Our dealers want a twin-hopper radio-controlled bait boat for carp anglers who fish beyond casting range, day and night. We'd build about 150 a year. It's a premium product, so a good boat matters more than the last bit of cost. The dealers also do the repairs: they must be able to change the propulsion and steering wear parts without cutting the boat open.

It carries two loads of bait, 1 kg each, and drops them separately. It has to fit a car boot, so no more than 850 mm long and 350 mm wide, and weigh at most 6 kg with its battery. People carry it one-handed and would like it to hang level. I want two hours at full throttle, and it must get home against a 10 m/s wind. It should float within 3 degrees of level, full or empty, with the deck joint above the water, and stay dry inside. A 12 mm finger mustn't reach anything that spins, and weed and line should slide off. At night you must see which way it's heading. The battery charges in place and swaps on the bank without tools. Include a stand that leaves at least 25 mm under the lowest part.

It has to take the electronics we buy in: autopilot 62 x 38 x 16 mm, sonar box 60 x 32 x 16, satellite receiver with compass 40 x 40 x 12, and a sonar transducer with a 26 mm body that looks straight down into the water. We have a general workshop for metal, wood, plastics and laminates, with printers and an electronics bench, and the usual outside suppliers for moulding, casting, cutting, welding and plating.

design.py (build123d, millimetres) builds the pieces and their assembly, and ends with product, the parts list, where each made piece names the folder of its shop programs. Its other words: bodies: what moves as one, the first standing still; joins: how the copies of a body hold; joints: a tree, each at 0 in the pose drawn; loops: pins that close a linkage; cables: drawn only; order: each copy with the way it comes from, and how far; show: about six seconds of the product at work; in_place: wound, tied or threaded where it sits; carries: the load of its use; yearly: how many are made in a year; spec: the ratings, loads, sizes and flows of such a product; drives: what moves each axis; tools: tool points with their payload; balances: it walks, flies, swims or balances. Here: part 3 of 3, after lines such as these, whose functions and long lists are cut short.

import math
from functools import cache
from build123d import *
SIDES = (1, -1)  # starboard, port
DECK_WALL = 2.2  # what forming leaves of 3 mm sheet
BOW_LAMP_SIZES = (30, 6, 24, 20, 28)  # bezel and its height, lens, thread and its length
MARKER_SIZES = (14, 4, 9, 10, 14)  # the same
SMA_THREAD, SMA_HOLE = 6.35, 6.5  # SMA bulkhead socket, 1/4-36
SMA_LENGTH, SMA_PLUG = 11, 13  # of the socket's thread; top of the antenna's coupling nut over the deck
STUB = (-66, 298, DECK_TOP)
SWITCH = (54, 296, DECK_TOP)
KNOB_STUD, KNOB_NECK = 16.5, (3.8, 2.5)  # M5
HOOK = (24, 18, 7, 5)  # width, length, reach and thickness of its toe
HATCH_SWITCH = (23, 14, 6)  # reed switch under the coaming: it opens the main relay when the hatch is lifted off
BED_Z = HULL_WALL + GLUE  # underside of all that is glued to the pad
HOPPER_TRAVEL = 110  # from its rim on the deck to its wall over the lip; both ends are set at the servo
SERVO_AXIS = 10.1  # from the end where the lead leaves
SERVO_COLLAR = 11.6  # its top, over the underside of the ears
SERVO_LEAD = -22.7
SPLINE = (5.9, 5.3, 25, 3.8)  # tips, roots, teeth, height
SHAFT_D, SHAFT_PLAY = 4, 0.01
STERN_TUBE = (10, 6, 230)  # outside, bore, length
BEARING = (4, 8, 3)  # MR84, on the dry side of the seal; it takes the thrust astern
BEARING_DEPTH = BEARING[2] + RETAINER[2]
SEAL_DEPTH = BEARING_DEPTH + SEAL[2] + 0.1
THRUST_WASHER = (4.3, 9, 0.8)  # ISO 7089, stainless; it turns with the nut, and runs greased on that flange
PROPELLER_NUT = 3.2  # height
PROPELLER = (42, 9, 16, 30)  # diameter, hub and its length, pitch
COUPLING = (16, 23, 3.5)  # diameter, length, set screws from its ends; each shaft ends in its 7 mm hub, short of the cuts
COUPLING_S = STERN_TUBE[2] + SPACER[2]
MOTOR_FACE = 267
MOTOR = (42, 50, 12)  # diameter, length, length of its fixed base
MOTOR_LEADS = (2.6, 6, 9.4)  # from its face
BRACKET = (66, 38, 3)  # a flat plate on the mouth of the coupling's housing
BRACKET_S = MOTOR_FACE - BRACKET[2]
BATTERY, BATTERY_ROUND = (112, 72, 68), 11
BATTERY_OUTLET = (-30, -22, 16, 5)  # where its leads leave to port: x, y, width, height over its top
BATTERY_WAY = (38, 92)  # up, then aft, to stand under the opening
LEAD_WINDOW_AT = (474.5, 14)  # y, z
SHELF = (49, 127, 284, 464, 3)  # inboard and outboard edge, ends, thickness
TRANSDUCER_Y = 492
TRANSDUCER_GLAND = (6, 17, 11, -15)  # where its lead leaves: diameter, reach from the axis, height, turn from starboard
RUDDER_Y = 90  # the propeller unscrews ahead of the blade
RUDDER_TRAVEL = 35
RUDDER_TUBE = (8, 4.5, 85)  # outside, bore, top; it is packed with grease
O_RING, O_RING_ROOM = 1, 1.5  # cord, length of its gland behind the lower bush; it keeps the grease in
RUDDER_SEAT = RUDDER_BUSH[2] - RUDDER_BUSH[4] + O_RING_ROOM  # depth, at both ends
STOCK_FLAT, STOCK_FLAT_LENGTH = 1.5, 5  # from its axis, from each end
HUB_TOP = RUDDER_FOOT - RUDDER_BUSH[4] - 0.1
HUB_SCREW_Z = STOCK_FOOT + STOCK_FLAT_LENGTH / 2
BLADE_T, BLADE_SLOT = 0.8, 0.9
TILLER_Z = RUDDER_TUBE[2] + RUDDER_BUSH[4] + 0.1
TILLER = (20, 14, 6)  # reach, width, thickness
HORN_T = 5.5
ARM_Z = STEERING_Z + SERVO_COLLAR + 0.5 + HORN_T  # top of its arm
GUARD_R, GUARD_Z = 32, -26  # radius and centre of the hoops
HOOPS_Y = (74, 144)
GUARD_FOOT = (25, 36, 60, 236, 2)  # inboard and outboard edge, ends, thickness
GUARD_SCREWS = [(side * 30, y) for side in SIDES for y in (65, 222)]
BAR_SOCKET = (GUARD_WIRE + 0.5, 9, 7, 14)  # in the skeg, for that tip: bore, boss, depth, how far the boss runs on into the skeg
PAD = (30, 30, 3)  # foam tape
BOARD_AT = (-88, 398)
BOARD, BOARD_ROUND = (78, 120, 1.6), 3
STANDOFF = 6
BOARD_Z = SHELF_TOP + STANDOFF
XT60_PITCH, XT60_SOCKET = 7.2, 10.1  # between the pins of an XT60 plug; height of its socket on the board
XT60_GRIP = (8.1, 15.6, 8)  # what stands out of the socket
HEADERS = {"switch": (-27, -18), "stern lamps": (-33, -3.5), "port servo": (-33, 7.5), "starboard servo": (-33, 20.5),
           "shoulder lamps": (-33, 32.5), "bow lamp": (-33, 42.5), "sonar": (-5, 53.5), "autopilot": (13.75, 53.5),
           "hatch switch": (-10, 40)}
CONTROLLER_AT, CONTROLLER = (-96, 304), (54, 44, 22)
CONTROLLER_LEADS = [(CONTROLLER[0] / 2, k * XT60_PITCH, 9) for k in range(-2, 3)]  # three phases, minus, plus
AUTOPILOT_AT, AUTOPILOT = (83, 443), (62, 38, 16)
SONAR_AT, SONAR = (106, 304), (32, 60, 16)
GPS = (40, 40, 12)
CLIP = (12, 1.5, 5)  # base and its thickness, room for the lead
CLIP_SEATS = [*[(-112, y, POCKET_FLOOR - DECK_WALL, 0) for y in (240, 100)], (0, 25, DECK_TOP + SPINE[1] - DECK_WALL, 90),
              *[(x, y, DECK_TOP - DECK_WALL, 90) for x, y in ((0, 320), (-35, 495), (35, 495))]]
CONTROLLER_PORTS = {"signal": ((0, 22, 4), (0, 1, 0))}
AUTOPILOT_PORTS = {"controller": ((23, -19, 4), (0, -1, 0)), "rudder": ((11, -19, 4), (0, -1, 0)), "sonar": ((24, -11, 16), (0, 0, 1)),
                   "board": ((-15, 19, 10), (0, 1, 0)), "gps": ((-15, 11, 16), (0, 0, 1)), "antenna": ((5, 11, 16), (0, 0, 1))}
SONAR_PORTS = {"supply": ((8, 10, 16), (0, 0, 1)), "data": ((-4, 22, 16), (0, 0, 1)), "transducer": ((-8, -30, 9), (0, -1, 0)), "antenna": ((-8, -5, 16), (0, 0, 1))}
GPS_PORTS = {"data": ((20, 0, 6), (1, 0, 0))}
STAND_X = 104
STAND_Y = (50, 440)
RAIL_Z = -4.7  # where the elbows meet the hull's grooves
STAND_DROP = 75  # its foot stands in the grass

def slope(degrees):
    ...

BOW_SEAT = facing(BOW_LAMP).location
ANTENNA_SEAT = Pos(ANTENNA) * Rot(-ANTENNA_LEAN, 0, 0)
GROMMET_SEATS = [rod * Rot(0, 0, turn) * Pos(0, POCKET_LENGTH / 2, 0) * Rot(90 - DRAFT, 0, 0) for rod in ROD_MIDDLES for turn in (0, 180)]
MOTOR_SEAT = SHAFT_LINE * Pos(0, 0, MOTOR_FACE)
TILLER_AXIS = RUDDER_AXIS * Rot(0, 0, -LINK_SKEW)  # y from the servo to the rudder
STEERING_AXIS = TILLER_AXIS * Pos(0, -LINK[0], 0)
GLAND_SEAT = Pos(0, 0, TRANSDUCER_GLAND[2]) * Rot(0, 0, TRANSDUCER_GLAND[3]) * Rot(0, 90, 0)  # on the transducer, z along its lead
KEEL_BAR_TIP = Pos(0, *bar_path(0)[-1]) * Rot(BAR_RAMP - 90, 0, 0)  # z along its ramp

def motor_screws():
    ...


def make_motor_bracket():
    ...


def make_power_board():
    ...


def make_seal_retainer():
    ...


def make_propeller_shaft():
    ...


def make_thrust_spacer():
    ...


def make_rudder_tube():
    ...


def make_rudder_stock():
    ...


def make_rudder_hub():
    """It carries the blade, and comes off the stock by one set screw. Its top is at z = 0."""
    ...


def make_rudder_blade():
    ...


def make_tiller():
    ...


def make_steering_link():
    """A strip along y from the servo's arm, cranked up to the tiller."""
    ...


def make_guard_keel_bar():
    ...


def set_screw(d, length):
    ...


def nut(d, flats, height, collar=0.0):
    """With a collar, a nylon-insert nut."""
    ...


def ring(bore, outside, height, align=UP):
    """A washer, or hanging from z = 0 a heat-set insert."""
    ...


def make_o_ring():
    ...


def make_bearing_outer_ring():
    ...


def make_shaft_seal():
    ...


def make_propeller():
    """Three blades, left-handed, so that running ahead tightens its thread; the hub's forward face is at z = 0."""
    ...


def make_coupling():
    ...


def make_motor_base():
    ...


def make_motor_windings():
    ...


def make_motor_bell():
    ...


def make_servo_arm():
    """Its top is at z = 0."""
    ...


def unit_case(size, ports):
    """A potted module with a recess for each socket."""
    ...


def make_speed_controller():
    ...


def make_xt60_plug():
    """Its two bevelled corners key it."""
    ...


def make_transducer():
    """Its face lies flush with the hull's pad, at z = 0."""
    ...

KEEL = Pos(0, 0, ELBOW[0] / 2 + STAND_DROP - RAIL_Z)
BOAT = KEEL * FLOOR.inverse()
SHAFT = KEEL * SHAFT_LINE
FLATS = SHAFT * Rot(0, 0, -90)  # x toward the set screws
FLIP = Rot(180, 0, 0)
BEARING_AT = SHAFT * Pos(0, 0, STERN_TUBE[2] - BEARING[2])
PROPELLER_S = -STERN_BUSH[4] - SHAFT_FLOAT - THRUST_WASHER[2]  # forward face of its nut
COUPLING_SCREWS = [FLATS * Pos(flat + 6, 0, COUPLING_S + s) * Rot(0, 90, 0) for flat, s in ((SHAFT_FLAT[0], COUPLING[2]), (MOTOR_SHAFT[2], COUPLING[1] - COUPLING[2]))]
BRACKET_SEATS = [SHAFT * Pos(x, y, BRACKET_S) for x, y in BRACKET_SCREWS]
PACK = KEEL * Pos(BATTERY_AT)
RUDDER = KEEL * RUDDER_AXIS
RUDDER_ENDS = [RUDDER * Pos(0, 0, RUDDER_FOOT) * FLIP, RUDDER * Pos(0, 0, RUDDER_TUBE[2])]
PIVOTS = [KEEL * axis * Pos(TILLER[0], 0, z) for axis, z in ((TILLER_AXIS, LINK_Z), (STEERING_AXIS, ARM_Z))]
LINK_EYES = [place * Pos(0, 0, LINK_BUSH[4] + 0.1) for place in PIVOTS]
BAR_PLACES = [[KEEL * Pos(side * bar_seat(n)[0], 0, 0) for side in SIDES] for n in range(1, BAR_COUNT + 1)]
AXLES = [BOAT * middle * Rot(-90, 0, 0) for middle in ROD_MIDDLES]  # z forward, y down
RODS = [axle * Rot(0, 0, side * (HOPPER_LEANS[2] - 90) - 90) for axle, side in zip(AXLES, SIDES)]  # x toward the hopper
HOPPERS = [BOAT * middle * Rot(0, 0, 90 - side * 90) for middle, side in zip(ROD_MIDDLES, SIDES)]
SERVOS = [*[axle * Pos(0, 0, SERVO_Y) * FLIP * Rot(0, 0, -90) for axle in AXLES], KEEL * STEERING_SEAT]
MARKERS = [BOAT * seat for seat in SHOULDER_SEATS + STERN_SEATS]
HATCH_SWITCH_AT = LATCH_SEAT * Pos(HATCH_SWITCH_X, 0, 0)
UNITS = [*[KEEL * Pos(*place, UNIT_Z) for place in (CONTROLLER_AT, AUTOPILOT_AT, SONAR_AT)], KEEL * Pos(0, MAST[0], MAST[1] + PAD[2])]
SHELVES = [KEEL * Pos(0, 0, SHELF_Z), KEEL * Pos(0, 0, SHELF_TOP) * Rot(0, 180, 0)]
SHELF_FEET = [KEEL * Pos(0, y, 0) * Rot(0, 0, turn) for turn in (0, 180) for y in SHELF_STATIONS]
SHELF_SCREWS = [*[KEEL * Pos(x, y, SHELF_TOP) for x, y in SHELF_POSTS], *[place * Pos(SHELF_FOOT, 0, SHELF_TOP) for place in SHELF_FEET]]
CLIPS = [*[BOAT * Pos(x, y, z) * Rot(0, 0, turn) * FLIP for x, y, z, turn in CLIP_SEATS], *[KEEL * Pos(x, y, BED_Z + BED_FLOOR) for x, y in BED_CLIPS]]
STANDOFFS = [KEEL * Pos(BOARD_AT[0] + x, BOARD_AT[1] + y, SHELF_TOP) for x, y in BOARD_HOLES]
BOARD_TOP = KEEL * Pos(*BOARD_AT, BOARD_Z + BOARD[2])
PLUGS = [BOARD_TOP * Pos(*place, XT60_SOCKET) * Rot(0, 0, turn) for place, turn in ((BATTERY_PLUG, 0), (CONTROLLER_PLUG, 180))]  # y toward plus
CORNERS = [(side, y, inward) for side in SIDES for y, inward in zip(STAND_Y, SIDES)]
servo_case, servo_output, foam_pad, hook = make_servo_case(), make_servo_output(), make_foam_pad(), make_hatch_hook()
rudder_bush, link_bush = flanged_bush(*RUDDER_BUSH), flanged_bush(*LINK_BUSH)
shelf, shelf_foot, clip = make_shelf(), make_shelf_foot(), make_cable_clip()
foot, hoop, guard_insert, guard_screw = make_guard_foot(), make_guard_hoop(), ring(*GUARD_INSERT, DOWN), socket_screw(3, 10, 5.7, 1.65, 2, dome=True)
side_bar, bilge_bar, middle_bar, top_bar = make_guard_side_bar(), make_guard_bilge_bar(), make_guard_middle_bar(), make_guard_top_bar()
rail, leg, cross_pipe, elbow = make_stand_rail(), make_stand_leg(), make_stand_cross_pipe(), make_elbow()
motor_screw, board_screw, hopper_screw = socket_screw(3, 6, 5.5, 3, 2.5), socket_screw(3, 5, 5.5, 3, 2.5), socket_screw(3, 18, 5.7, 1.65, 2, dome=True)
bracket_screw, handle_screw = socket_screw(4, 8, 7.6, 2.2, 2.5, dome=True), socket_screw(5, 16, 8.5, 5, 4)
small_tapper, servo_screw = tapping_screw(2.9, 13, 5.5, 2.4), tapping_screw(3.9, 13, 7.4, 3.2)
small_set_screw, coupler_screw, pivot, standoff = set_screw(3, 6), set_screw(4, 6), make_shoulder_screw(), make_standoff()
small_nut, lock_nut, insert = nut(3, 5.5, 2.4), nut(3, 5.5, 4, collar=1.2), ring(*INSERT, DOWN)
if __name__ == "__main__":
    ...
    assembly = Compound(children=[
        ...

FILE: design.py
        BEARING_AT * make_bearing_outer_ring(),  # Bearing outer ring-1
        BEARING_AT * ring(BEARING[0], 5.2, BEARING[2]),  # Bearing inner ring-1
        SHAFT * Pos(0, 0, STERN_TUBE[2] - SEAL_DEPTH) * make_shaft_seal(),  # Shaft seal-1
        SHAFT * Pos(0, 0, STERN_TUBE[2] - BEARING_DEPTH) * make_seal_retainer(),  # Seal retainer-1
        FLATS * make_propeller_shaft(),  # Propeller shaft-1
        SHAFT * Pos(0, 0, STERN_TUBE[2]) * make_thrust_spacer(),  # Thrust spacer-1
        SHAFT * Pos(0, 0, PROPELLER_S) * ring(*THRUST_WASHER),  # Thrust washer-1
        SHAFT * Pos(0, 0, PROPELLER_S) * FLIP * nut(SHAFT_D, 7, PROPELLER_NUT),  # Propeller nut-1
        FLATS * Pos(0, 0, PROPELLER_S - PROPELLER_NUT) * make_propeller(),  # Propeller-1
        FLATS * Pos(0, 0, COUPLING_S) * make_coupling(),  # Coupling-1
        *[place * small_set_screw for place in COUPLING_SCREWS],  # Coupling screw
        KEEL * MOTOR_SEAT * make_motor_base(),  # Motor-1
        KEEL * MOTOR_SEAT * make_motor_windings(),  # Motor windings-1
        FLATS * Pos(0, 0, MOTOR_FACE) * make_motor_bell(),  # Motor rotor-1
        SHAFT * Pos(0, 0, BRACKET_S) * make_motor_bracket(),  # Motor bracket-1
        *[SHAFT * Pos(x, y, BRACKET_S) * FLIP * motor_screw for x, y in motor_screws()],  # Motor screw
        *[place * insert for place in BRACKET_SEATS],  # Bracket insert
        *[place * Pos(0, 0, BRACKET[2]) * bracket_screw for place in BRACKET_SEATS],  # Bracket screw
        RUDDER * make_rudder_tube(),  # Rudder tube-1
        *[place * rudder_bush for place in RUDDER_ENDS],  # Rudder bush
        RUDDER_ENDS[0] * Pos(0, 0, O_RING_ROOM / 2 - RUDDER_SEAT) * make_o_ring(),  # O-ring-1
        RUDDER * make_rudder_stock(),  # Rudder stock-1
        RUDDER * Pos(0, 0, HUB_TOP) * make_rudder_hub(),  # Rudder hub-1
        RUDDER * Pos(-STOCK_FLAT - 4, 0, HUB_SCREW_Z) * Rot(0, -90, 0) * set_screw(3, 4),  # Hub screw-1
        KEEL * Pos(0, RUDDER_Y, 0) * Plane.YZ.offset(-BLADE_T / 2).location * make_rudder_blade(),  # Rudder blade-1
        KEEL * TILLER_AXIS * Pos(0, 0, TILLER_Z) * make_tiller(),  # Tiller-1
        RUDDER * Pos(-STOCK_FLAT - 5, 0, TILLER_Z + TILLER[2] / 2) * Rot(0, -90, 0) * set_screw(3, 5),  # Tiller screw-1
        KEEL * STEERING_AXIS * Pos(0, 0, ARM_Z) * make_servo_arm(),  # Servo arm-1
        KEEL * STEERING_AXIS * Pos(0, 0, ARM_Z) * motor_screw,  # Servo arm screw-1
        LINK_EYES[1] * make_steering_link(),  # Steering link-1
        *[place * FLIP * link_bush for place in LINK_EYES],  # Link bush
        *[place * pivot for place in PIVOTS],  # Link pivot
        *[KEEL * place * foot for place in (Pos(0, 0, -GUARD_FOOT[4]), Rot(0, 180, 0))],  # Guard foot
        *[KEEL * Pos(0, y, GUARD_Z) * hoop for y in HOOPS_Y],  # Guard hoop
        *[place * side_bar for place in BAR_PLACES[0]],  # Guard side bar
        *[place * bilge_bar for place in BAR_PLACES[1]],  # Guard bilge bar
        *[place * middle_bar for place in BAR_PLACES[2]],  # Guard middle bar
        *[place * top_bar for place in BAR_PLACES[3]],  # Guard top bar
        KEEL * make_guard_keel_bar(),  # Guard keel bar-1
        *[KEEL * Pos(x, y, BED_Z) * FLIP * guard_insert for x, y in GUARD_SCREWS],  # Guard insert
        *[KEEL * Pos(x, y, -GUARD_FOOT[4]) * FLIP * guard_screw for x, y in GUARD_SCREWS],  # Guard screw
        *[place * shelf for place in SHELVES],  # Shelf
        *[place * shelf_foot for place in SHELF_FEET],  # Shelf foot
        *[place * small_tapper for place in SHELF_SCREWS],  # Shelf screw
        KEEL * Pos(*BOARD_AT, BOARD_Z) * make_power_board(),  # Power board-1
        *[place * standoff for place in STANDOFFS],  # Standoff
        *[place * Pos(0, 0, -SHELF[4]) * FLIP * small_nut for place in STANDOFFS],  # Standoff nut
        *[place * Pos(0, 0, STANDOFF + BOARD[2]) * board_screw for place in STANDOFFS],  # Board screw
        PLUGS[0] * make_xt60_plug(),  # Battery plug-1
        PLUGS[1] * make_xt60_plug(),  # Controller plug-1
        *[place * clip for place in CLIPS],  # Cable clip
        *[place * Pos(0, 0, -PAD[2]) * foam_pad for place in UNITS],  # Foam pad
        UNITS[0] * make_speed_controller(),  # Speed controller-1
        UNITS[1] * unit_case(AUTOPILOT, AUTOPILOT_PORTS),  # Autopilot-1
        UNITS[2] * unit_case(SONAR, SONAR_PORTS),  # Sonar-1
        UNITS[3] * unit_case(GPS, GPS_PORTS),  # Satellite receiver-1
        KEEL * Pos(0, TRANSDUCER_Y, 0) * make_transducer(),  # Transducer-1
        *[KEEL * Pos(side * STAND_X, sum(STAND_Y) / 2, RAIL_Z) * Rot(90, 0, 0) * rail for side in SIDES],  # Stand rail
        *[KEEL * Pos(side * STAND_X, y, RAIL_Z - STAND_DROP / 2) * leg for side, y, _ in CORNERS],  # Stand leg
        *[KEEL * Pos(0, y, RAIL_Z - STAND_DROP) * Rot(0, 90, 0) * cross_pipe for y in STAND_Y],  # Stand cross pipe
        *[KEEL * Plane((side * STAND_X, y, RAIL_Z), x_dir=(0, inward, 0), z_dir=(-inward, 0, 0)).location * elbow for side, y, inward in CORNERS],  # Upper elbow
        *[KEEL * Plane((side * STAND_X, y, RAIL_Z - STAND_DROP), x_dir=(-side, 0, 0), z_dir=(0, side, 0)).location * elbow for side, y, _ in CORNERS],  # Lower elbow
    ])


def at(place, x=0.0, y=0.0, z=0.0):
    """A point of a frame, in the product's."""
    return [round(v, 3) for v in (place * Pos(x, y, z)).position]


def way(place, x=0.0, y=0.0, z=1.0):
    """A direction or a move of a frame, in the product's."""
    return [round(v, 5) for v in (place * Pos(x, y, z)).position - place.position]


def copies(name, *numbers):
    return [f"{name}-{n}" for n in numbers or (1,)]


def made(name, material, finish, **more):
    return {name: {"folder": name.lower().replace(" ", "_"), "material": material, "finish": finish, **more}}


def bought(what, material, finish, grams, **more):
    return {"bought": what, "material": material, "finish": finish, "grams": grams, **more}


def stainless(what):
    return {"bought": what, "material": "stainless steel 304", "finish": "stainless steel"}


def thread(male, d, pitch, start, end):
    return {"male": male, "d": d, "pitch": pitch, "from": list(start), "to": list(end)}


def axial(male, d, pitch, z0, z1):
    return [thread(male, d, pitch, (0, 0, z0), (0, 0, z1))]


def put(names, direction, travel):
    return {"put": names, "from": direction, "travel": travel}


def under_deck(names, first):
    """It comes up into the deck, and then makes its last move."""
    return {"put": names, "path": [first, way(BOAT, z=-110)]}


def cable(d, finish, *corners):
    """Straight runs between corners in keel sizes, with bends of a little over three diameters."""
    points = [Vector(corner) for corner in corners]
    runs = [(b - a).normalized() for a, b in zip(points, points[1:])]
    through = [(points[0], runs[0])]
    for corner, a, b in zip(points[1:], runs, runs[1:]):
        reach = 3.3 * d * slope(a.get_angle(b) / 2)
        through += [(corner - a * reach, a), (corner + b * reach, b)] if a != b else [(corner, a)]
    through.append((points[-1], runs[-1]))
    return {"d": d, "finish": finish, "through": [["hull", at(KEEL, *point), way(KEEL, *run)] for point, run in through]}


def cores(d, colours, step, *corners):
    """Leads side by side; step is the way from one to the next where they begin."""
    points, step = [Vector(corner) for corner in corners], Vector(step)
    runs = [(b - a).normalized() for a, b in zip(points, points[1:])]
    shifts = []
    for a, b in zip(runs[:1] + runs, runs + runs[-1:]):
        shifts.append(step - a * (step.dot(a + b) / a.dot(a + b)))
        step = shifts[-1] - b * shifts[-1].dot(b)
    return [cable(d, f"{colour} rubber", *[point + shift * (k - (len(colours) - 1) / 2) for point, shift in zip(points, shifts)]) for k, colour in enumerate(colours)]


def servo_lead(across, *corners):
    """Ground, supply and signal."""
    return cores(1.3, ("brown", "red", "orange"), Vector(across) * 1.3, *corners)


def tail(place, point, direction, length):
    """Where a lead leaves a part, and its first corner, in keel sizes."""
    return [tuple((KEEL.inverse() * place * Pos(Vector(point) + Vector(direction) * s)).position) for s in (0, length)]


def header(name, z, pin=0.0):
    """A lead that rises to z from a header of the power board."""
    x, y = HEADERS[name]
    return tail(BOARD_TOP, (x + pin, y, 0), (0, 0, 1), z - BOARD_Z - BOARD[2])


def plugged(number, pole, length):
    """A lead that rises from an XT60 socket; pole is 1 for plus, -1 for minus."""
    return tail(PLUGS[number], (0, pole * XT60_PITCH / 2, 0), (0, 0, 1), XT60_GRIP[2] + length)


def controller_lead(number, length):
    return tail(UNITS[0], Vector(CONTROLLER_LEADS[number]) - Vector(3, 0, 0), (1, 0, 0), length + 3)


def port(unit, ports, name, length):
    point, direction = ports[name]
    return tail(UNITS[unit], Vector(point) - Vector(direction) * 3, direction, length + 3)


def lamp_tail(place, sizes, length):
    return tail(place, (0, 0, -sizes[4]), (0, 0, -1), length)


def clipped(number, before, after, beside=0.0, under=0.0):
    """The straight run of a lead through a clip."""
    return tail(CLIPS[number], (beside, -before, CLIP[1] + CLIP[2] / 2 + under), (0, 1, 0), before + after)


def servo_tail(number, length):
    return tail(SERVOS[number], (SERVO_AXIS - 1.5, 0, SERVO_LEAD), (1, 0, 0), length)


ABOVE, BELOW = [0, 0, 1], [0, 0, -1]
AHEAD, ASTERN = way(SHAFT), way(SHAFT, z=-1)
DECK_UP, DECK_DOWN = way(BOAT), way(BOAT, z=-1)
BARS = ["Guard side bar", "Guard bilge bar", "Guard middle bar", "Guard top bar"]
CROSSING = LEAD_WINDOW_AT[1] + 3  # height of the leads that pass under the pack
SERVO_NAME = "hobby servo standard 60 g, digital, 180 deg, 2 N m"
MOTOR_NAME = "brushless outrunner motor 4250, 800 KV, shaft 5, 40 A"
BEARING_NAME = "stainless ball bearing SMR84-2RS, 4 x 8 x 3"
ANTENNA_NAME = "2.4 GHz blade antenna with SMA plug"
BOW_LAMP_NAME = "LED spot lamp M20, white, 12 V 3 W, sealed"
SHOULDER_LAMP_NAME = "LED marker lamp M10, white, 12 V 0.5 W, sealed"
STERN_LAMP_NAME = "LED marker lamp M10, red, 12 V 0.5 W, sealed"
ELBOW_PIECE = bought("PVC pipe elbow 90 degrees, 20 mm", "PVC", "white plastic", 15)
MARKER_THREAD = axial(True, 10, 0.75, 0, -MARKER_SIZES[4])

product = {
    "name": "Twin-hopper bait boat",
    "yearly": 150,
    "balances": True,
    "pieces": {
        **made("Hull", "ABS", "black plastic"),
        **made("Deck", "ABS", "#e8100c plastic"),
        **made("Transom strip", "ABS", "black plastic"),
        **made("Hatch", "ABS", "#1c1c1e plastic"),
        **made("Hopper", "ABS", "#1c1c1e plastic"),
        **made("Hatch gasket", "foam", "black foam"),
        **made("Hatch hook", "ABS", "grey plastic"),
        **made("Hatch rib", "ABS", "black plastic"),
        **made("Hatch stop", "ABS", "grey plastic"),
        **made("Latch block", "ABS", "grey plastic"),
        **made("Knob", "aluminium 6061-T6", "black anodised", threads=axial(True, 5, 0.8, -KNOB_NECK[1], -KNOB_STUD)),
        **made("Handle", "aluminium 6061-T6", "black paint"),
        **made("Backing plate", "aluminium 5052-H32", "aluminium"),
        **made("Hopper rod", "stainless steel 303", "stainless steel"),
        **made("Hopper pad", "ABS", "black plastic"),
        **made("Coupler", "aluminium 6061-T6", "aluminium"),
        **made("Servo bracket", "ABS", "grey plastic"),
        **made("Rod block", "ABS", "grey plastic"),
        **made("Stern bed", "ABS", "grey plastic"),
        **made("Shaft log", "PA12", "black plastic"),
        **made("Motor bed", "ABS", "grey plastic"),
        **made("Battery tray", "ABS", "grey plastic"),
        **made("Motor bracket", "aluminium 5052-H32", "aluminium"),
        **made("Shelf", "ABS", "white plastic"),
        **made("Shelf foot", "ABS", "grey plastic"),
        **made("Foam pad", "foam", "black foam"),
        **made("Power board", "FR4", "green plastic"),
        **made("Stern tube", "brass C360", "brass"),
        **made("Propeller shaft", "stainless steel 303", "stainless steel"),
        **made("Seal retainer", "brass C260", "brass"),
        **made("Thrust spacer", "brass C360", "brass"),
        **made("Centre bush", "phosphor bronze", "bronze"),
        **made("Stern bush", "phosphor bronze", "bronze"),
        **made("Rudder tube", "brass C360", "brass"),
        **made("Rudder stock", "stainless steel 304", "stainless steel"),
        **made("Rudder hub", "brass C360", "brass"),
        **made("Rudder blade", "brass C260", "brass"),
        **made("Tiller", "aluminium 6061-T6", "aluminium"),
        **made("Steering link", "aluminium 5052-H32", "brushed aluminium"),
        **made("Guard foot", "stainless steel 304", "stainless steel"),
        **made("Guard hoop", "stainless steel 304", "stainless steel"),
        **made("Guard side bar", "stainless steel 304", "stainless steel"),
        **made("Guard bilge bar", "stainless steel 304", "stainless steel"),
        **made("Guard middle bar", "stainless steel 304", "stainless steel"),
        **made("Guard top bar", "stainless steel 304", "stainless steel"),
        **made("Guard keel bar", "stainless steel 304", "stainless steel"),
        **made("Stand rail", "PVC", "white plastic"),
        **made("Stand leg", "PVC", "white plastic"),
        **made("Stand cross pipe", "PVC", "white plastic"),
        "Upper elbow": ELBOW_PIECE,
        "Lower elbow": ELBOW_PIECE,
        "Motor": bought(MOTOR_NAME, "aluminium", "black anodised", 35, threads=[thread(False, 3, 0.5, (x, y, 0), (x, y, 6)) for x, y in motor_screws()]),
        # the motor's windings and each lamp's lens are drawn apart, but sold in their unit
        "Motor windings": bought(MOTOR_NAME, "copper on silicon steel", "copper", 90),
        "Motor rotor": bought(MOTOR_NAME, "aluminium and steel", "grey anodised", 80),
        "Coupling": bought("flexible beam coupling 16 x 23, bores 4 and 5", "aluminium", "aluminium", 10,
                           threads=[thread(False, 3, 0.5, (COUPLING[0] / 2, 0, z), (2, 0, z)) for z in (COUPLING[2], COUPLING[1] - COUPLING[2])]),
        "Propeller": bought("three-bladed boat propeller 42 mm, pitch 30, left-handed blades, brass insert M4", "PA6-GF30", "black plastic", 4, threads=axial(False, 4, 0.7, 0, 1.5 - PROPELLER[2])),
        "Bearing outer ring": bought(BEARING_NAME, "stainless steel 420", "stainless steel", 0.4),
        "Bearing inner ring": bought(BEARING_NAME, "stainless steel 420", "stainless steel", 0.2),
        "Shaft seal": bought("rotary shaft seal 4 x 7 x 2, nbr", "rubber NBR", "black rubber", 0.1),
        "Thrust washer": stainless("ISO7089 M4"),

        "Servo": bought(SERVO_NAME, "pa6, glass-filled", "black plastic", 58.8),
        "Servo output": bought(SERVO_NAME, "brass", "brass", 1.2, threads=axial(False, 3, 0.5, SERVO_COLLAR + SPLINE[3], SERVO_COLLAR - 1)),
        "Servo arm": bought("servo arm, 25 teeth, M3 at 20 mm", "aluminium", "red anodised", 3.4, threads=[thread(False, 3, 0.5, (TILLER[0], 0, 0), (TILLER[0], 0, -HORN_T))]),
        "Rod bush": bought("flanged plain bush 8 x 10 x 7.5, flange 15, plastic", "filled pa6 with solid lubricant", "dark grey plastic", 0.45),
        "Rudder bush": bought("flanged plain bush 4 x 5.5 x 6, flange 9.5, plastic", "filled pa6 with solid lubricant", "dark grey plastic", 0.15),
        "Link bush": bought("flanged plain bush 4 x 5.5 x 4, flange 9.5, plastic", "filled pa6 with solid lubricant", "dark grey plastic", 0.12),
        "Grommet": bought("sealing grommet for an 11 mm hole and an 8 mm rod, 2 mm panel", "rubber EPDM", "black rubber", 0.6, flexible=True),
        "Knob washer": bought("flat sealing washer 5 x 10 x 1.5", "rubber EPDM", "black rubber", 0.1),
        "O-ring": {"bought": "ORING 4x1", "material": "rubber NBR", "finish": "black rubber"},
        "Battery": bought("lithium-ion pack 3S5P of 21700 cells, 12.6 V 25 Ah, with 40 A protection and balancing board and thermistor", "cells in a PVC sleeve", "blue plastic", 1150),
        "Battery strap": bought("hook-and-loop battery strap 16 x 400", "fabric", "black fabric", 6, flexible=True),
        "Speed controller": bought("waterproof reversing brushless speed controller 60 A, 3S, with current limit set to 25 A, thermal cut-back and 6 V 3 A output", "aluminium", "black anodised", 85),
        "Battery plug": bought("XT60 plug, female", "PA6", "yellow plastic", 2.5),
        "Controller plug": bought("XT60 plug, male", "PA6", "yellow plastic", 2.5),
        "Cable clip": bought("self-adhesive cable clip, base 12 x 12, for leads to 5 mm", "PA6", "white plastic", 0.35),
        "Autopilot": bought("boat autopilot with 2.4 GHz eight-channel receiver, 6 V 0.3 A", "ABS", "dark grey plastic", 45),
        "Sonar": bought("sonar module with radio link, 9 to 16 V 0.2 A", "ABS", "dark grey plastic", 45),
        "Transducer": bought("sonar transducer, 60 degree beam, with temperature probe", "ABS", "black plastic", 35),
        "Satellite receiver": bought("satellite receiver with compass, 5 V 0.05 A", "ABS", "black plastic", 28),
        "Bow lamp": bought(BOW_LAMP_NAME, "aluminium", "black anodised", 26, inside="chrome", threads=axial(True, 20, 1.5, 0, -BOW_LAMP_SIZES[4])),
        "Bow lamp lens": bought(BOW_LAMP_NAME, "acrylic", "clear", 2),
        "Shoulder lamp": bought(SHOULDER_LAMP_NAME, "aluminium", "black anodised", 4, threads=MARKER_THREAD),
        "Shoulder lamp lens": bought(SHOULDER_LAMP_NAME, "acrylic", "clear", 0.2),
        "Stern lamp": bought(STERN_LAMP_NAME, "aluminium", "black anodised", 4, threads=MARKER_THREAD),
        "Stern lamp lens": bought(STERN_LAMP_NAME, "acrylic", "clear", 0.2),
        "Bow lamp nut": bought("panel nut M20x1.5, hexagon 24, 5 thick, brass", "brass", "nickel plated", 7.7, threads=axial(False, 20, 1.5, 0, 5)),
        "Lamp nut": bought("panel nut M10x0.75, hexagon 12, 2.5 thick, brass", "brass", "nickel plated", 1, threads=axial(False, 10, 0.75, 0, 2.5)),
        "Antenna socket": bought("waterproof SMA bulkhead socket with O-ring, on coaxial cable", "brass", "gold", 4, threads=axial(True, SMA_THREAD, 0.706, 0, SMA_LENGTH)),
        "Antenna socket nut": bought("SMA panel nut 1/4-36", "brass", "gold", 0.4, threads=axial(False, SMA_THREAD, 0.706, 0, 2)),
        "Antenna plug": bought(ANTENNA_NAME, "brass", "gold", 2, threads=axial(False, SMA_THREAD, 0.706, SMA_PLUG - 8, SMA_LENGTH - DECK_WALL)),
        "Antenna": bought(ANTENNA_NAME, "ABS", "black plastic", 24),
        "Stub antenna": bought("stub antenna for the sonar link, bulkhead stud M6", "ABS", "black plastic", 7, threads=axial(True, 6, 0.75, 0, -10)),
        "Stub antenna nut": bought("thin panel nut M6x0.75, hexagon 8, 2 thick, brass", "brass", "nickel plated", 0.5, threads=axial(False, 6, 0.75, 0, 2)),
        "Main switch": bought("toggle switch M6, on-off, SPST, 3 A 250 V", "brass", "nickel plated", 4.3, threads=axial(True, 6, 0.75, 0.5, 9)),
        "Switch boot": bought("sealing boot for a toggle switch, with nut M6x0.75", "brass and silicone", "black rubber", 3, threads=axial(False, 6, 0.75, 0, 7.5)),
        "Hatch switch": bought("sealed reed switch 23 x 14 x 6, normally open, 0.5 A, with lead", "PA6", "black plastic", 4),
        "Hatch magnet": bought("neodymium bar magnet 10 x 5 x 3, magnetised along its length", "neodymium", "nickel plated", 1.1),
        "Standoff": bought("male-female hexagon standoff M3 x 6 + 6, 5.5 across flats, brass", "brass", "brass", 1.41,
                           threads=axial(True, 3, 0.5, -0.75, -6) + axial(False, 3, 0.5, STANDOFF, 1.5)),
        "Link pivot": bought("shoulder screw 4 x 5, M3, stainless", "stainless steel 304", "stainless steel", 1.6, threads=axial(True, 3, 0.5, -1.5, -7)),
        "Guard insert": {"bought": "INSERT M3x6"},
        "Latch insert": {"bought": "INSERT M5x8"},
        "Bracket insert": {"bought": "INSERT M4x6"},
        "Handle screw": stainless("ISO4762 M5x16"),
        "Hopper screw": stainless("ISO7380 M3x18"),
        "Motor screw": stainless("ISO4762 M3x6"),
        "Servo arm screw": stainless("ISO4762 M3x6"),
        "Board screw": stainless("ISO4762 M3x5"),
        "Bracket screw": stainless("ISO7380 M4x8"),
        "Servo screw": stainless("TAPPING 3.9x13"),
        "Guard screw": stainless("ISO7380 M3x10"),
        "Shelf screw": stainless("TAPPING 2.9x13"),
        "Coupler screw": stainless("ISO4026 M4x6"),
        "Coupling screw": stainless("ISO4026 M3x6"),
        "Tiller screw": stainless("ISO4026 M3x5"),
        "Hub screw": stainless("ISO4026 M3x4"),
        "Hopper nut": stainless("ISO10511 M3"),
        "Standoff nut": stainless("ISO4032 M3"),
        "Propeller nut": stainless("ISO4032 M4"),
    },
    "bodies": {
        "hull": ["Hull-1"],
        "propeller": ["Propeller-1", "Propeller nut-1", "Propeller shaft-1", "Coupling-1", "Motor rotor-1",
                      "Thrust spacer-1", "Thrust washer-1", "Bearing inner ring-1", *copies("Coupling screw", 1, 2)],
        "rudder": ["Rudder stock-1", "Rudder hub-1", "Hub screw-1", "Rudder blade-1", "Tiller-1", "Tiller screw-1", "Link pivot-1"],
        "servo arm": ["Servo output-3", "Servo arm-1", "Servo arm screw-1", "Link pivot-2"],
        "steering link": ["Steering link-1", *copies("Link bush", 1, 2)],
        **{f"{side} hopper": [f"{name}-{n}" for name in ("Hopper", "Hopper rod", "Hopper pad", "Coupler", "Coupler screw", "Servo output")]
           + [f"{name}-{k}" for name in ("Hopper screw", "Hopper nut") for k in (2 * n - 1, 2 * n)]
           for n, side in ((1, "starboard"), (2, "port"))},
    },
    "joins": [
        # ABS cement; the deck's seam is closed by a bead of it between flange and lip
        *[[name, "Hull-1", "glue"] for name in ("Deck-1", "Transom strip-1", "Stern bed-1", "Motor bed-1", "Battery tray-1", *copies("Shelf foot", 1, 2, 3, 4))],
        *[[name, "Deck-1", "glue"] for name in ("Transom strip-1", "Latch block-1", *copies("Servo bracket", 1, 2), *copies("Rod block", 1, 2))],
        *[[f"{name}-{n}", onto, "glue"] for n in (1, 2) for name, onto in (("Hatch hook", "Hatch-1"), ("Hopper pad", f"Hopper-{n}"))],
        ["Hatch rib-1", "Hatch-1", "glue"], ["Hatch stop-1", "Hatch-1", "glue"],
        # epoxy; the stern tube is potted with its mouth plugged, and takes seal and bearing afterwards
        ["Shaft log-1", "Hull-1", "glue"], ["Shaft log-1", "Motor bed-1", "glue"], ["Transducer-1", "Hull-1", "glue"],
        ["Hatch switch-1", "Deck-1", "glue"], ["Hatch magnet-1", "Hatch-1", "glue"],
        ["Stern tube-1", "Shaft log-1", "glue"], ["Rudder tube-1", "Stern bed-1", "glue"], ["Rudder tube-1", "Hull-1", "glue"],
        *[[f"Rod bush-{k}", name, "glue"] for k, name in enumerate(("Servo bracket-1", "Rod block-1", "Servo bracket-2", "Rod block-2"), 1)],
        # retaining compound, besides the set screw: the tiller stays on for the boat's life
        ["Tiller-1", "Rudder stock-1", "glue"],
        # sealant, under all that passes through a shell and has no seal of its own; the stern lamps are fitted for the boat's life
        *[[name, "Deck-1", "glue"] for name in ("Handle-1", "Stub antenna-1", "Bow lamp-1", *copies("Shoulder lamp", 1, 2), *copies("Stern lamp", 1, 2))],
        # retaining compound: the spacer stays on the coupling when the shaft is drawn
        ["Thrust spacer-1", "Coupling-1", "glue"],
        # the guard's screws, in the ABS of hull and stern bed, are bedded in MS polymer sealant, which holds them and seals their holes; a dab of it secures the standoffs on the ABS shelf
        # medium thread locker, between metals only; the set screws, the link's pivots and the screws of motor and servo arm take it too
        ["Propeller-1", "Propeller shaft-1", "glue"], ["Propeller nut-1", "Propeller shaft-1", "glue"],
        # the lamps are sold with their lenses bonded in
        *[[f"{lamp} lens-{n}", f"{lamp}-{n}", "glue"] for lamp, count in (("Bow lamp", 1), ("Shoulder lamp", 2), ("Stern lamp", 2)) for n in range(1, count + 1)],
        # self-adhesive
        ["Hatch gasket-1", "Hatch-1", "glue"], *[[f"Cable clip-{n}", "Deck-1" if n <= len(CLIP_SEATS) else "Stern bed-1", "glue"] for n in range(1, len(CLIPS) + 1)],
        *[[f"Foam pad-{n}", name, "glue"] for n, pair in enumerate(
            (("Speed controller-1", "Shelf-2"), ("Autopilot-1", "Shelf-1"), ("Sonar-1", "Shelf-1"), ("Satellite receiver-1", "Stern bed-1")), 1) for name in pair],
        # pressed against shoulders; the bearing shuts in retainer and seal, and takes medium retaining compound too
        *[[name, "Stern tube-1", "press"] for name in ("Stern bush-1", "Centre bush-1", "Shaft seal-1", "Bearing outer ring-1")],
        *[[f"{name} bush-{n}", into, "press"] for name, into in (("Rudder", "Rudder tube-1"), ("Link", "Steering link-1")) for n in (1, 2)],
        ["Latch insert-1", "Latch block-1", "press"], *[[f"{name} insert-{n}", into, "press"] for name, into in (("Bracket", "Shaft log-1"), ("Guard", "Stern bed-1")) for n in (1, 2, 3, 4)],
        ["Rudder blade-1", "Rudder hub-1", "solder"],  # tin-silver soft solder, which leaves the half-hard blade hard
        *[[hoop, name, "weld"] for hoop in copies("Guard hoop", 1, 2) for name in ("Guard keel bar-1", *copies("Guard foot", 1, 2))],  # TIG
        *[[f"{bar}-{n}", name, "weld"] for bar in BARS for n in (1, 2) for name in (f"Guard foot-{n}", *copies("Guard hoop", 1, 2))],
        ["Battery strap-1", "Battery-1", "tie"], ["Battery strap-1", "Battery tray-1", "tie"],
        # PVC cement in the stand
        *[[elbow, name, "glue"] for k in (1, 2, 3, 4) for elbow, name in (
            (f"Upper elbow-{k}", f"Stand rail-{(k + 1) // 2}"), (f"Upper elbow-{k}", f"Stand leg-{k}"),
            (f"Lower elbow-{k}", f"Stand leg-{k}"), (f"Lower elbow-{k}", f"Stand cross pipe-{2 - k % 2}"))],
        *[["Hull-1", elbow, "rests"] for elbow in copies("Upper elbow", 1, 2, 3, 4)],
    ],
    "joints": [
        {"name": "propeller", "type": "hinge", "on": "hull", "moves": "propeller", "at": at(SHAFT), "axis": ASTERN},
        {"name": "steering", "type": "hinge", "on": "hull", "moves": "servo arm", "at": at(SERVOS[2], z=SERVO_COLLAR), "axis": ABOVE, "range": [-RUDDER_TRAVEL, RUDDER_TRAVEL]},
        {"name": "rudder", "type": "hinge", "on": "hull", "moves": "rudder", "at": at(RUDDER, z=RUDDER_TUBE[2] / 2), "axis": ABOVE, "range": [-RUDDER_TRAVEL, RUDDER_TRAVEL]},
        {"name": "link", "type": "hinge", "on": "servo arm", "moves": "steering link", "at": at(PIVOTS[1], z=3), "axis": ABOVE},
        *[{"name": f"{name} hopper", "type": "hinge", "on": "hull", "moves": f"{name} hopper", "at": at(axle), "axis": way(axle, z=side), "range": [0, HOPPER_TRAVEL]}
          for name, axle, side in zip(("starboard", "port"), AXLES, SIDES)],
    ],
    "loops": [{"between": ["steering link", "rudder"], "at": at(PIVOTS[0], z=3), "axis": ABOVE}],
    "drives": [
        # at full throttle the propeller gives about 20 N for 0.09 N m and 9 A, and the motor loses about 16 W; a full hopper asks 0.35 N m of its servo
        {"joint": "propeller", "by": ["Motor-1", "Motor rotor-1"], "rated": 0.18, "peak": 0.3, "speed": 60480},  # 15 and 25 A; 800 rpm a volt at 12.6 V
        *[{"joint": joint, "by": [f"Servo-{n}", f"Servo output-{n}"], "rated": 0.7, "peak": 2, "speed": 375}
          for n, joint in enumerate(("starboard hopper", "port hopper", "steering"), 1)],
    ],
    "tools": [{"on": f"Hopper-{n}", "at": at(place, -32, 0, 24), "payload_kg": 1} for n, place in enumerate(HOPPERS, 1)],
    "carries": [{"on": [name], "newtons": 10} for name in copies("Hopper", 1, 2)],
    # Battery rail, 12.6 V: pack, XT60 and main relay on the power board. The main switch feeds the relay's coil through the hatch switch, so either cuts every drive.
    #   The charger's XT30 socket lies ahead of the relay, behind a 5 A resettable fuse, and is reached through the hatch.
    # Drive rail, 12.6 V: a 30 A fuse and an XT60 for the speed controller alone (9 A at full throttle, held to 25 A in weed; three phases to the sensorless motor).
    # Service rail, 12.6 V: a 5 A fuse of its own, to the converter, the sonar (0.2 A) and, by two transistors, the lamps (0.4 A).
    # Converter rail, 6 V 5 A: to the two hopper servos (2.3 A each at stall), the autopilot and the satellite receiver (0.35 A), which so outlive a blown drive fuse.
    # Steering rail, 6 V 3 A: from the speed controller by its signal lead, through the autopilot's servo sockets, to the steering servo (2.3 A at stall).
    # The autopilot's seven-core lead to the power board carries its supply, both hopper signals, both lamp signals and the battery's voltage.
    #   Each servo reads its own potentiometer; the transducer and the stub antenna go to the sonar, the tall antenna to the autopilot.
    # Leads cross the boat over the shaft log, through the battery tray's windows or in clips under the deck, clear of the steering link and of the pack's way out.
    "cables": [
        # the contacts of the XT60 plugs and the JST housings aren't drawn: each lead runs on to its socket
        *[cable(4, colour, *plugged(0, pole, 42 - 3.5 * pole), *tail(PACK, (BATTERY_OUTLET[0] - 6, BATTERY_OUTLET[1] - 4 * pole, BATTERY[2] + 2.5), (-1, 0, 0), 33 - 4 * pole)[::-1])
          for colour, pole in (("black rubber", -1), ("red rubber", 1))],
        *[cable(4, colour, *controller_lead(number, 15), (-54, CONTROLLER_AT[1] + CONTROLLER_LEADS[number][1], BOARD_Z + BOARD[2] + XT60_SOCKET + XT60_GRIP[2] + rise),
                *plugged(1, pole, rise)[::-1]) for colour, number, pole, rise in (("black rubber", 3, -1, 30), ("red rubber", 4, 1, 23))],
        *[cable(3, colour, *tail(SHAFT, (-MOTOR[0] / 2, 0, MOTOR_FACE + s), (-1, 0, 0), 18.5 + 3.4 * k), (-39.5 - 3.4 * k, 360, 41), *controller_lead(k, 29.5 - 3.4 * k)[::-1])
          for k, (colour, s) in enumerate(zip(("blue rubber", "yellow rubber", "orange rubber"), MOTOR_LEADS))],
        *servo_lead((1, 0, 0), *port(0, CONTROLLER_PORTS, "signal", 6), (80, 332, 32), (106, 352, 36), *port(1, AUTOPILOT_PORTS, "controller", 20)[::-1]),
        *servo_lead((1, 0, 0), *servo_tail(2, 17), (STEERING_AXIS.position.X, 353, 35), *port(1, AUTOPILOT_PORTS, "rudder", 71)[::-1]),
        *servo_lead((1, 0, 0), *servo_tail(1, 12), *header("port servo", 79)[::-1]),
        *servo_lead((1, 0, 0), *servo_tail(0, 8), (120, 468, 52), (120, 468, CROSSING), (-105, 468, CROSSING), (-105, 468, 56), (-105, 440, 56), *header("starboard servo", 56)[::-1]),
        cable(3, "grey rubber", *header("autopilot", 58), (-74, 472.5, 58), (-74, 472.5, CROSSING), (68, 472.5, CROSSING), *port(1, AUTOPILOT_PORTS, "board", 10.5)[::-1]),
        cable(2, "red rubber", *header("sonar", 56), (-93, 477, 56), (-93, 477, CROSSING), (114, 477, CROSSING), (114, 477, 58), *port(2, SONAR_PORTS, "supply", 10)[::-1]),
        cable(2, "grey rubber", *port(2, SONAR_PORTS, "data", 10), *port(1, AUTOPILOT_PORTS, "sonar", 10)[::-1]),
        cable(3, "black rubber", *tail(KEEL * Pos(0, TRANSDUCER_Y, 0) * GLAND_SEAT, (0, 0, TRANSDUCER_GLAND[1]), (0, 0, 1), 70), (88, 255, 19), *port(2, SONAR_PORTS, "transducer", 19)[::-1]),
        cable(2, "grey rubber", *port(3, GPS_PORTS, "data", 12), *clipped(6, 18, 70), (80, 290, 62), *port(1, AUTOPILOT_PORTS, "gps", 14)[::-1]),
        cable(2, "black rubber", *tail(BOAT * ANTENNA_SEAT, (0, 0, -DECK_WALL - 9), (0, 0, -1), 30), *port(1, AUTOPILOT_PORTS, "antenna", 26)[::-1]),
        cable(2, "black rubber", *tail(BOAT * Pos(STUB), (0, 0, -10), (0, 0, -1), 15), *clipped(3, 60, 80, 1.3, -1.3), *port(2, SONAR_PORTS, "antenna", 40)[::-1]),
        *[cable(1.5, "red rubber", *tail(BOAT * Pos(SWITCH), (x, 0, -DECK_WALL - 13.9), (0, 0, -1), 11), *clipped(3, 45, 38, -1.3, 0.7 * pin + 0.8)[::-1], *header("switch", 75, pin)[::-1])
          for x, pin in ((0, -1.25), (-4.7, 1.25))],
        # two-core leads; each starboard marker lamp is spliced to its port twin, and the splice isn't drawn
        cable(2.5, "black rubber", *tail(HATCH_SWITCH_AT, (-HATCH_SWITCH[0] / 2, 0, -HATCH_SWITCH[2] / 2), (-1, 0, 0), 20), (-61.5, 462.5, 140), *header("hatch switch", 100)[::-1]),
        cable(2.5, "black rubber", *header("bow lamp", 110), *clipped(4, 25, 35, under=1.25), *lamp_tail(BOAT * BOW_SEAT, BOW_LAMP_SIZES, 30)[::-1]),
        cable(2.5, "black rubber", *header("shoulder lamps", 105), *lamp_tail(MARKERS[1], MARKER_SIZES, 14)[::-1]),
        cable(2.5, "black rubber", *lamp_tail(MARKERS[1], MARKER_SIZES, 12), *clipped(4, 25, 95, under=-1.25), *lamp_tail(MARKERS[0], MARKER_SIZES, 12)[::-1]),
        cable(2.5, "black rubber", *header("stern lamps", 68), (-131, 376, 68), (-128, 340, 60), *clipped(0, 35, 210), *lamp_tail(MARKERS[3], MARKER_SIZES, 16)[::-1]),
        cable(2.5, "black rubber", *lamp_tail(MARKERS[3], MARKER_SIZES, 10), *clipped(2, 25, 25), *lamp_tail(MARKERS[2], MARKER_SIZES, 10)[::-1]),
    ],
    "order": [
        {"put": ["Hull-1"]},
        {"group": "log", "steps": [
            {"put": ["Shaft log-1"]},
            put(copies("Bracket insert", 1, 2, 3, 4), AHEAD, 70),
            put(["Motor bed-1"], BELOW, 100)]},
        put(["@log", "Transducer-1"], ABOVE, 120),
        {"group": "stern bed", "steps": [{"put": ["Stern bed-1"]}, put(copies("Guard insert", 1, 2, 3, 4), BELOW, 20)]},
        put(["@stern bed", "Battery tray-1"], ABOVE, 120),
        {"group": "stern tube", "steps": [
            {"put": ["Stern tube-1"]},
            put(["Centre bush-1"], ASTERN, 90),
            put(["Stern bush-1"], ASTERN, 20)]},
        put(["@stern tube"], ASTERN, 250),
        put(["Shaft seal-1"], AHEAD, 100),
        put(["Seal retainer-1"], AHEAD, 100),
        put(["Bearing outer ring-1", "Bearing inner ring-1"], AHEAD, 100),
        put(["Propeller shaft-1"], ASTERN, 280),
        put(["Thrust washer-1"], ASTERN, 30),
        put(["Propeller nut-1"], ASTERN, 30),
        put(["Propeller-1"], ASTERN, 30),
        put(["Thrust spacer-1"], AHEAD, 100),
        put(["Coupling-1"], AHEAD, 100),
        put(["Coupling screw-1"], way(COUPLING_SCREWS[0]), 80),
        {"group": "motor", "steps": [
            {"put": ["Motor-1", "Motor windings-1", "Motor rotor-1"]},
            put(["Motor bracket-1"], ASTERN, 30),
            put(copies("Motor screw", 1, 2, 3, 4), ASTERN, 35)]},
        {"put": ["@motor"], "path": [way(SHAFT, z=24), [0, 0, 90]]},
        put(copies("Bracket screw", 1, 2, 3, 4), AHEAD, 90),
        put(["Coupling screw-2"], way(COUPLING_SCREWS[1]), 80),
        put(["Rudder tube-1"], BELOW, 100),
        put(["Rudder bush-2"], ABOVE, 40),
        {"group": "tiller", "steps": [{"put": ["Rudder stock-1"]}, put(["Tiller-1"], ABOVE, 20), put(["Tiller screw-1"], way(RUDDER, -1, 0, 0), 20)]},
        put(["@tiller"], ABOVE, 120),
        put(["O-ring-1"], BELOW, 40),
        put(["Rudder bush-1"], BELOW, 40),
        {"group": "rudder", "steps": [{"put": ["Rudder hub-1"]}, put(["Rudder blade-1"], BELOW, 50)]},
        put(["@rudder"], BELOW, 50),
        put(["Hub screw-1"], way(RUDDER, -1, 0, 0), 20),
        {"group": "guard", "steps": [
            {"put": copies("Guard hoop", 1, 2)},
            put(["Guard keel bar-1"], ABOVE, 70),
            *[put(copies(bar, 1, 2), ABOVE, 70) for bar in BARS],
            put(copies("Guard foot", 1, 2), ABOVE, 20)]},
        {"put": ["@guard"], "path": [way(KEEL * KEEL_BAR_TIP, z=-BAR_SOCKET[2] - 2), [0, 0, -70]]},
        put(copies("Guard screw", 1, 2, 3, 4), BELOW, 80),
        *[{"group": f"shelf {n}", "steps": [
            {"put": [f"Shelf-{n}"]},
            put(copies("Shelf foot", 2 * n - 1, 2 * n), BELOW, 20),
            put(copies("Shelf screw", 2 * n + 3, 2 * n + 4), ABOVE, 20),
            *more]} for n, more in ((1, []), (2, [put(copies("Standoff", 1, 2, 3, 4), ABOVE, 20), put(copies("Standoff nut", 1, 2, 3, 4), BELOW, 20)]))],
        put(["@shelf 1", "@shelf 2"], ABOVE, 90),
        put([*copies("Shelf screw", 1, 2, 3, 4), *copies("Foam pad", 1, 2, 3, 4), *copies("Cable clip", 7, 8)], ABOVE, 90),
        put(["Power board-1", "Speed controller-1", "Autopilot-1", "Sonar-1", "Satellite receiver-1"], ABOVE, 70),
        put([*copies("Board screw", 1, 2, 3, 4), "Controller plug-1"], ABOVE, 70),
        put(["Servo-3", "Servo output-3"], ABOVE, 60),
        put(copies("Servo screw", 9, 10, 11, 12), ABOVE, 50),
        put(["Servo arm-1"], ABOVE, 30),
        put(["Servo arm screw-1"], ABOVE, 30),
        {"group": "link", "steps": [{"put": ["Steering link-1"]}, put(copies("Link bush", 1, 2), BELOW, 20)]},
        put(["@link"], ABOVE, 60),
        put(copies("Link pivot", 1, 2), ABOVE, 30),
        {"group": "latch", "steps": [{"put": ["Latch block-1"]}, put(["Latch insert-1"], DECK_UP, 20)]},
        {"group": "deck", "steps": [
            {"put": ["Deck-1"]},
            *[put([f"Grommet-{k}"], way(BOAT * seat), 20) for k, seat in enumerate(GROMMET_SEATS, 1)],
            under_deck(copies("Hopper rod", 1, 2), way(BOAT, 0, 245, 0)),
            under_deck(copies("Servo bracket", 1, 2), way(BOAT, 0, 28, 0)),
            under_deck(copies("Rod block", 1, 2), way(BOAT, 0, -18, 0)),
            under_deck(copies("Rod bush", 1, 3), way(BOAT, 0, 60, 0)),
            under_deck(copies("Rod bush", 2, 4), way(BOAT, 0, -18, 0)),
            under_deck(copies("Coupler", 1, 2), way(BOAT, 0, 60, 0)),
            *[put([f"Coupler screw-{n}"], way(place, 1, 0, 0), 30) for n, place in enumerate(RODS, 1)],
            *[under_deck([f"Servo-{n}", f"Servo output-{n}"], way(BOAT, 0, 22, 0)) for n in (1, 2)],
            under_deck(copies("Servo screw", *range(1, 9)), way(BOAT, 0, 45, 0)),
            put([*copies("Cable clip", 1, 2, 3, 4, 5, 6), "Transom strip-1"], DECK_DOWN, 110),
            put(["Handle-1"], DECK_UP, 30),
            put(["Backing plate-1", "@latch", "Main switch-1", "Hatch switch-1"], DECK_DOWN, 110),
            put(copies("Handle screw", 1, 2), DECK_DOWN, 110),
            put(["Switch boot-1", "Stub antenna-1"], DECK_UP, 40),
            put(["Stub antenna nut-1"], DECK_DOWN, 110),
            put(["Antenna socket-1"], way(BOAT * ANTENNA_SEAT, z=-1), 100),
            put(["Antenna socket nut-1"], way(BOAT * ANTENNA_SEAT), 30),
            put(["Bow lamp-1", "Bow lamp lens-1"], way(BOAT * BOW_SEAT), 50),
            under_deck(["Bow lamp nut-1"], way(BOAT * BOW_SEAT, z=-32)),
            *[put([f"{name} lamp-{n}", f"{name} lamp lens-{n}"], way(place), 30) for place, (name, n) in zip(MARKERS, [(name, n) for name in ("Shoulder", "Stern") for n in (1, 2)])],
            *[under_deck([f"Lamp nut-{k}"], way(place, z=-16)) for k, place in enumerate(MARKERS, 1)]]},
        put(["@deck"], DECK_UP, 100),
        *[step for n, name in ((1, "starboard"), (2, "port")) for step in (
            {"group": f"{name} hopper", "steps": [{"put": [f"Hopper-{n}"]}, put([f"Hopper pad-{n}"], way(RODS[n - 1], -1, 0, 0), 20)]},
            put([f"@{name} hopper"], DECK_UP, 80),
            {"put": copies("Hopper screw", 2 * n - 1, 2 * n), "path": [way(RODS[n - 1], 22, 0, 0), way(BOAT, z=70)]},
            put(copies("Hopper nut", 2 * n - 1, 2 * n), way(RODS[n - 1], -1, 0, 0), 15))],
        {"put": ["Battery-1"], "path": [[0, 0, BATTERY_WAY[0]], [0, -BATTERY_WAY[1], 0], [0, 0, 130]]},
        {"put": ["Battery strap-1"], "in_place": "threaded"},
        put(["Battery plug-1"], ABOVE, 140),
        {"group": "hatch", "steps": [
            {"put": ["Hatch-1"]},
            put(["Hatch gasket-1"], DECK_DOWN, 30),
            put([*copies("Hatch hook", 1, 2), "Hatch rib-1", "Hatch stop-1", "Hatch magnet-1"], DECK_DOWN, 30)]},
        {"put": ["@hatch"], "path": [way(BOAT, 0, HOOK[2] - 0.3, 0), way(BOAT, z=40)]},
        put(["Knob washer-1"], DECK_UP, 30),
        put(["Knob-1"], DECK_UP, 30),
        put(["Antenna plug-1", "Antenna-1"], way(BOAT * ANTENNA_SEAT), 30),
        *[{"group": f"rail {n}", "steps": [
            {"put": [f"Stand rail-{n}"]},
            put([f"Upper elbow-{2 * n - 1}"], [0, -1, 0], 30),
            put([f"Upper elbow-{2 * n}"], [0, 1, 0], 30)]} for n in (1, 2)],
        {"group": "stand", "steps": [
            {"put": copies("Stand cross pipe", 1, 2)},
            put(copies("Lower elbow", 1, 2), [1, 0, 0], 30),
            put(copies("Lower elbow", 3, 4), [-1, 0, 0], 30),
            put(copies("Stand leg", 1, 2, 3, 4), ABOVE, 30),
            put(["@rail 1", "@rail 2"], ABOVE, 30)]},
        put(["@stand"], BELOW, 80),
    ],
    "show": [
        {"light": True, "seconds": 0.5},
        {"move": {"propeller": 1080, "steering": 30}, "seconds": 1, "steady": True},
        {"move": {"propeller": 2160, "steering": -30}, "seconds": 1, "steady": True},
        {"move": {"propeller": 2520, "steering": 0}, "seconds": 0.5},
        {"move": {"port hopper": HOPPER_TRAVEL}, "seconds": 1.2},
        {"move": {"starboard hopper": HOPPER_TRAVEL}, "seconds": 1.2},
        {"move": {"port hopper": 0, "starboard hopper": 0}, "seconds": 1.2},
    ],
    "spec": {"grams": 5100, "volts": 12.6, "loads": [{"on": "Handle-1", "newtons": 70, "way": ABOVE}]},
}
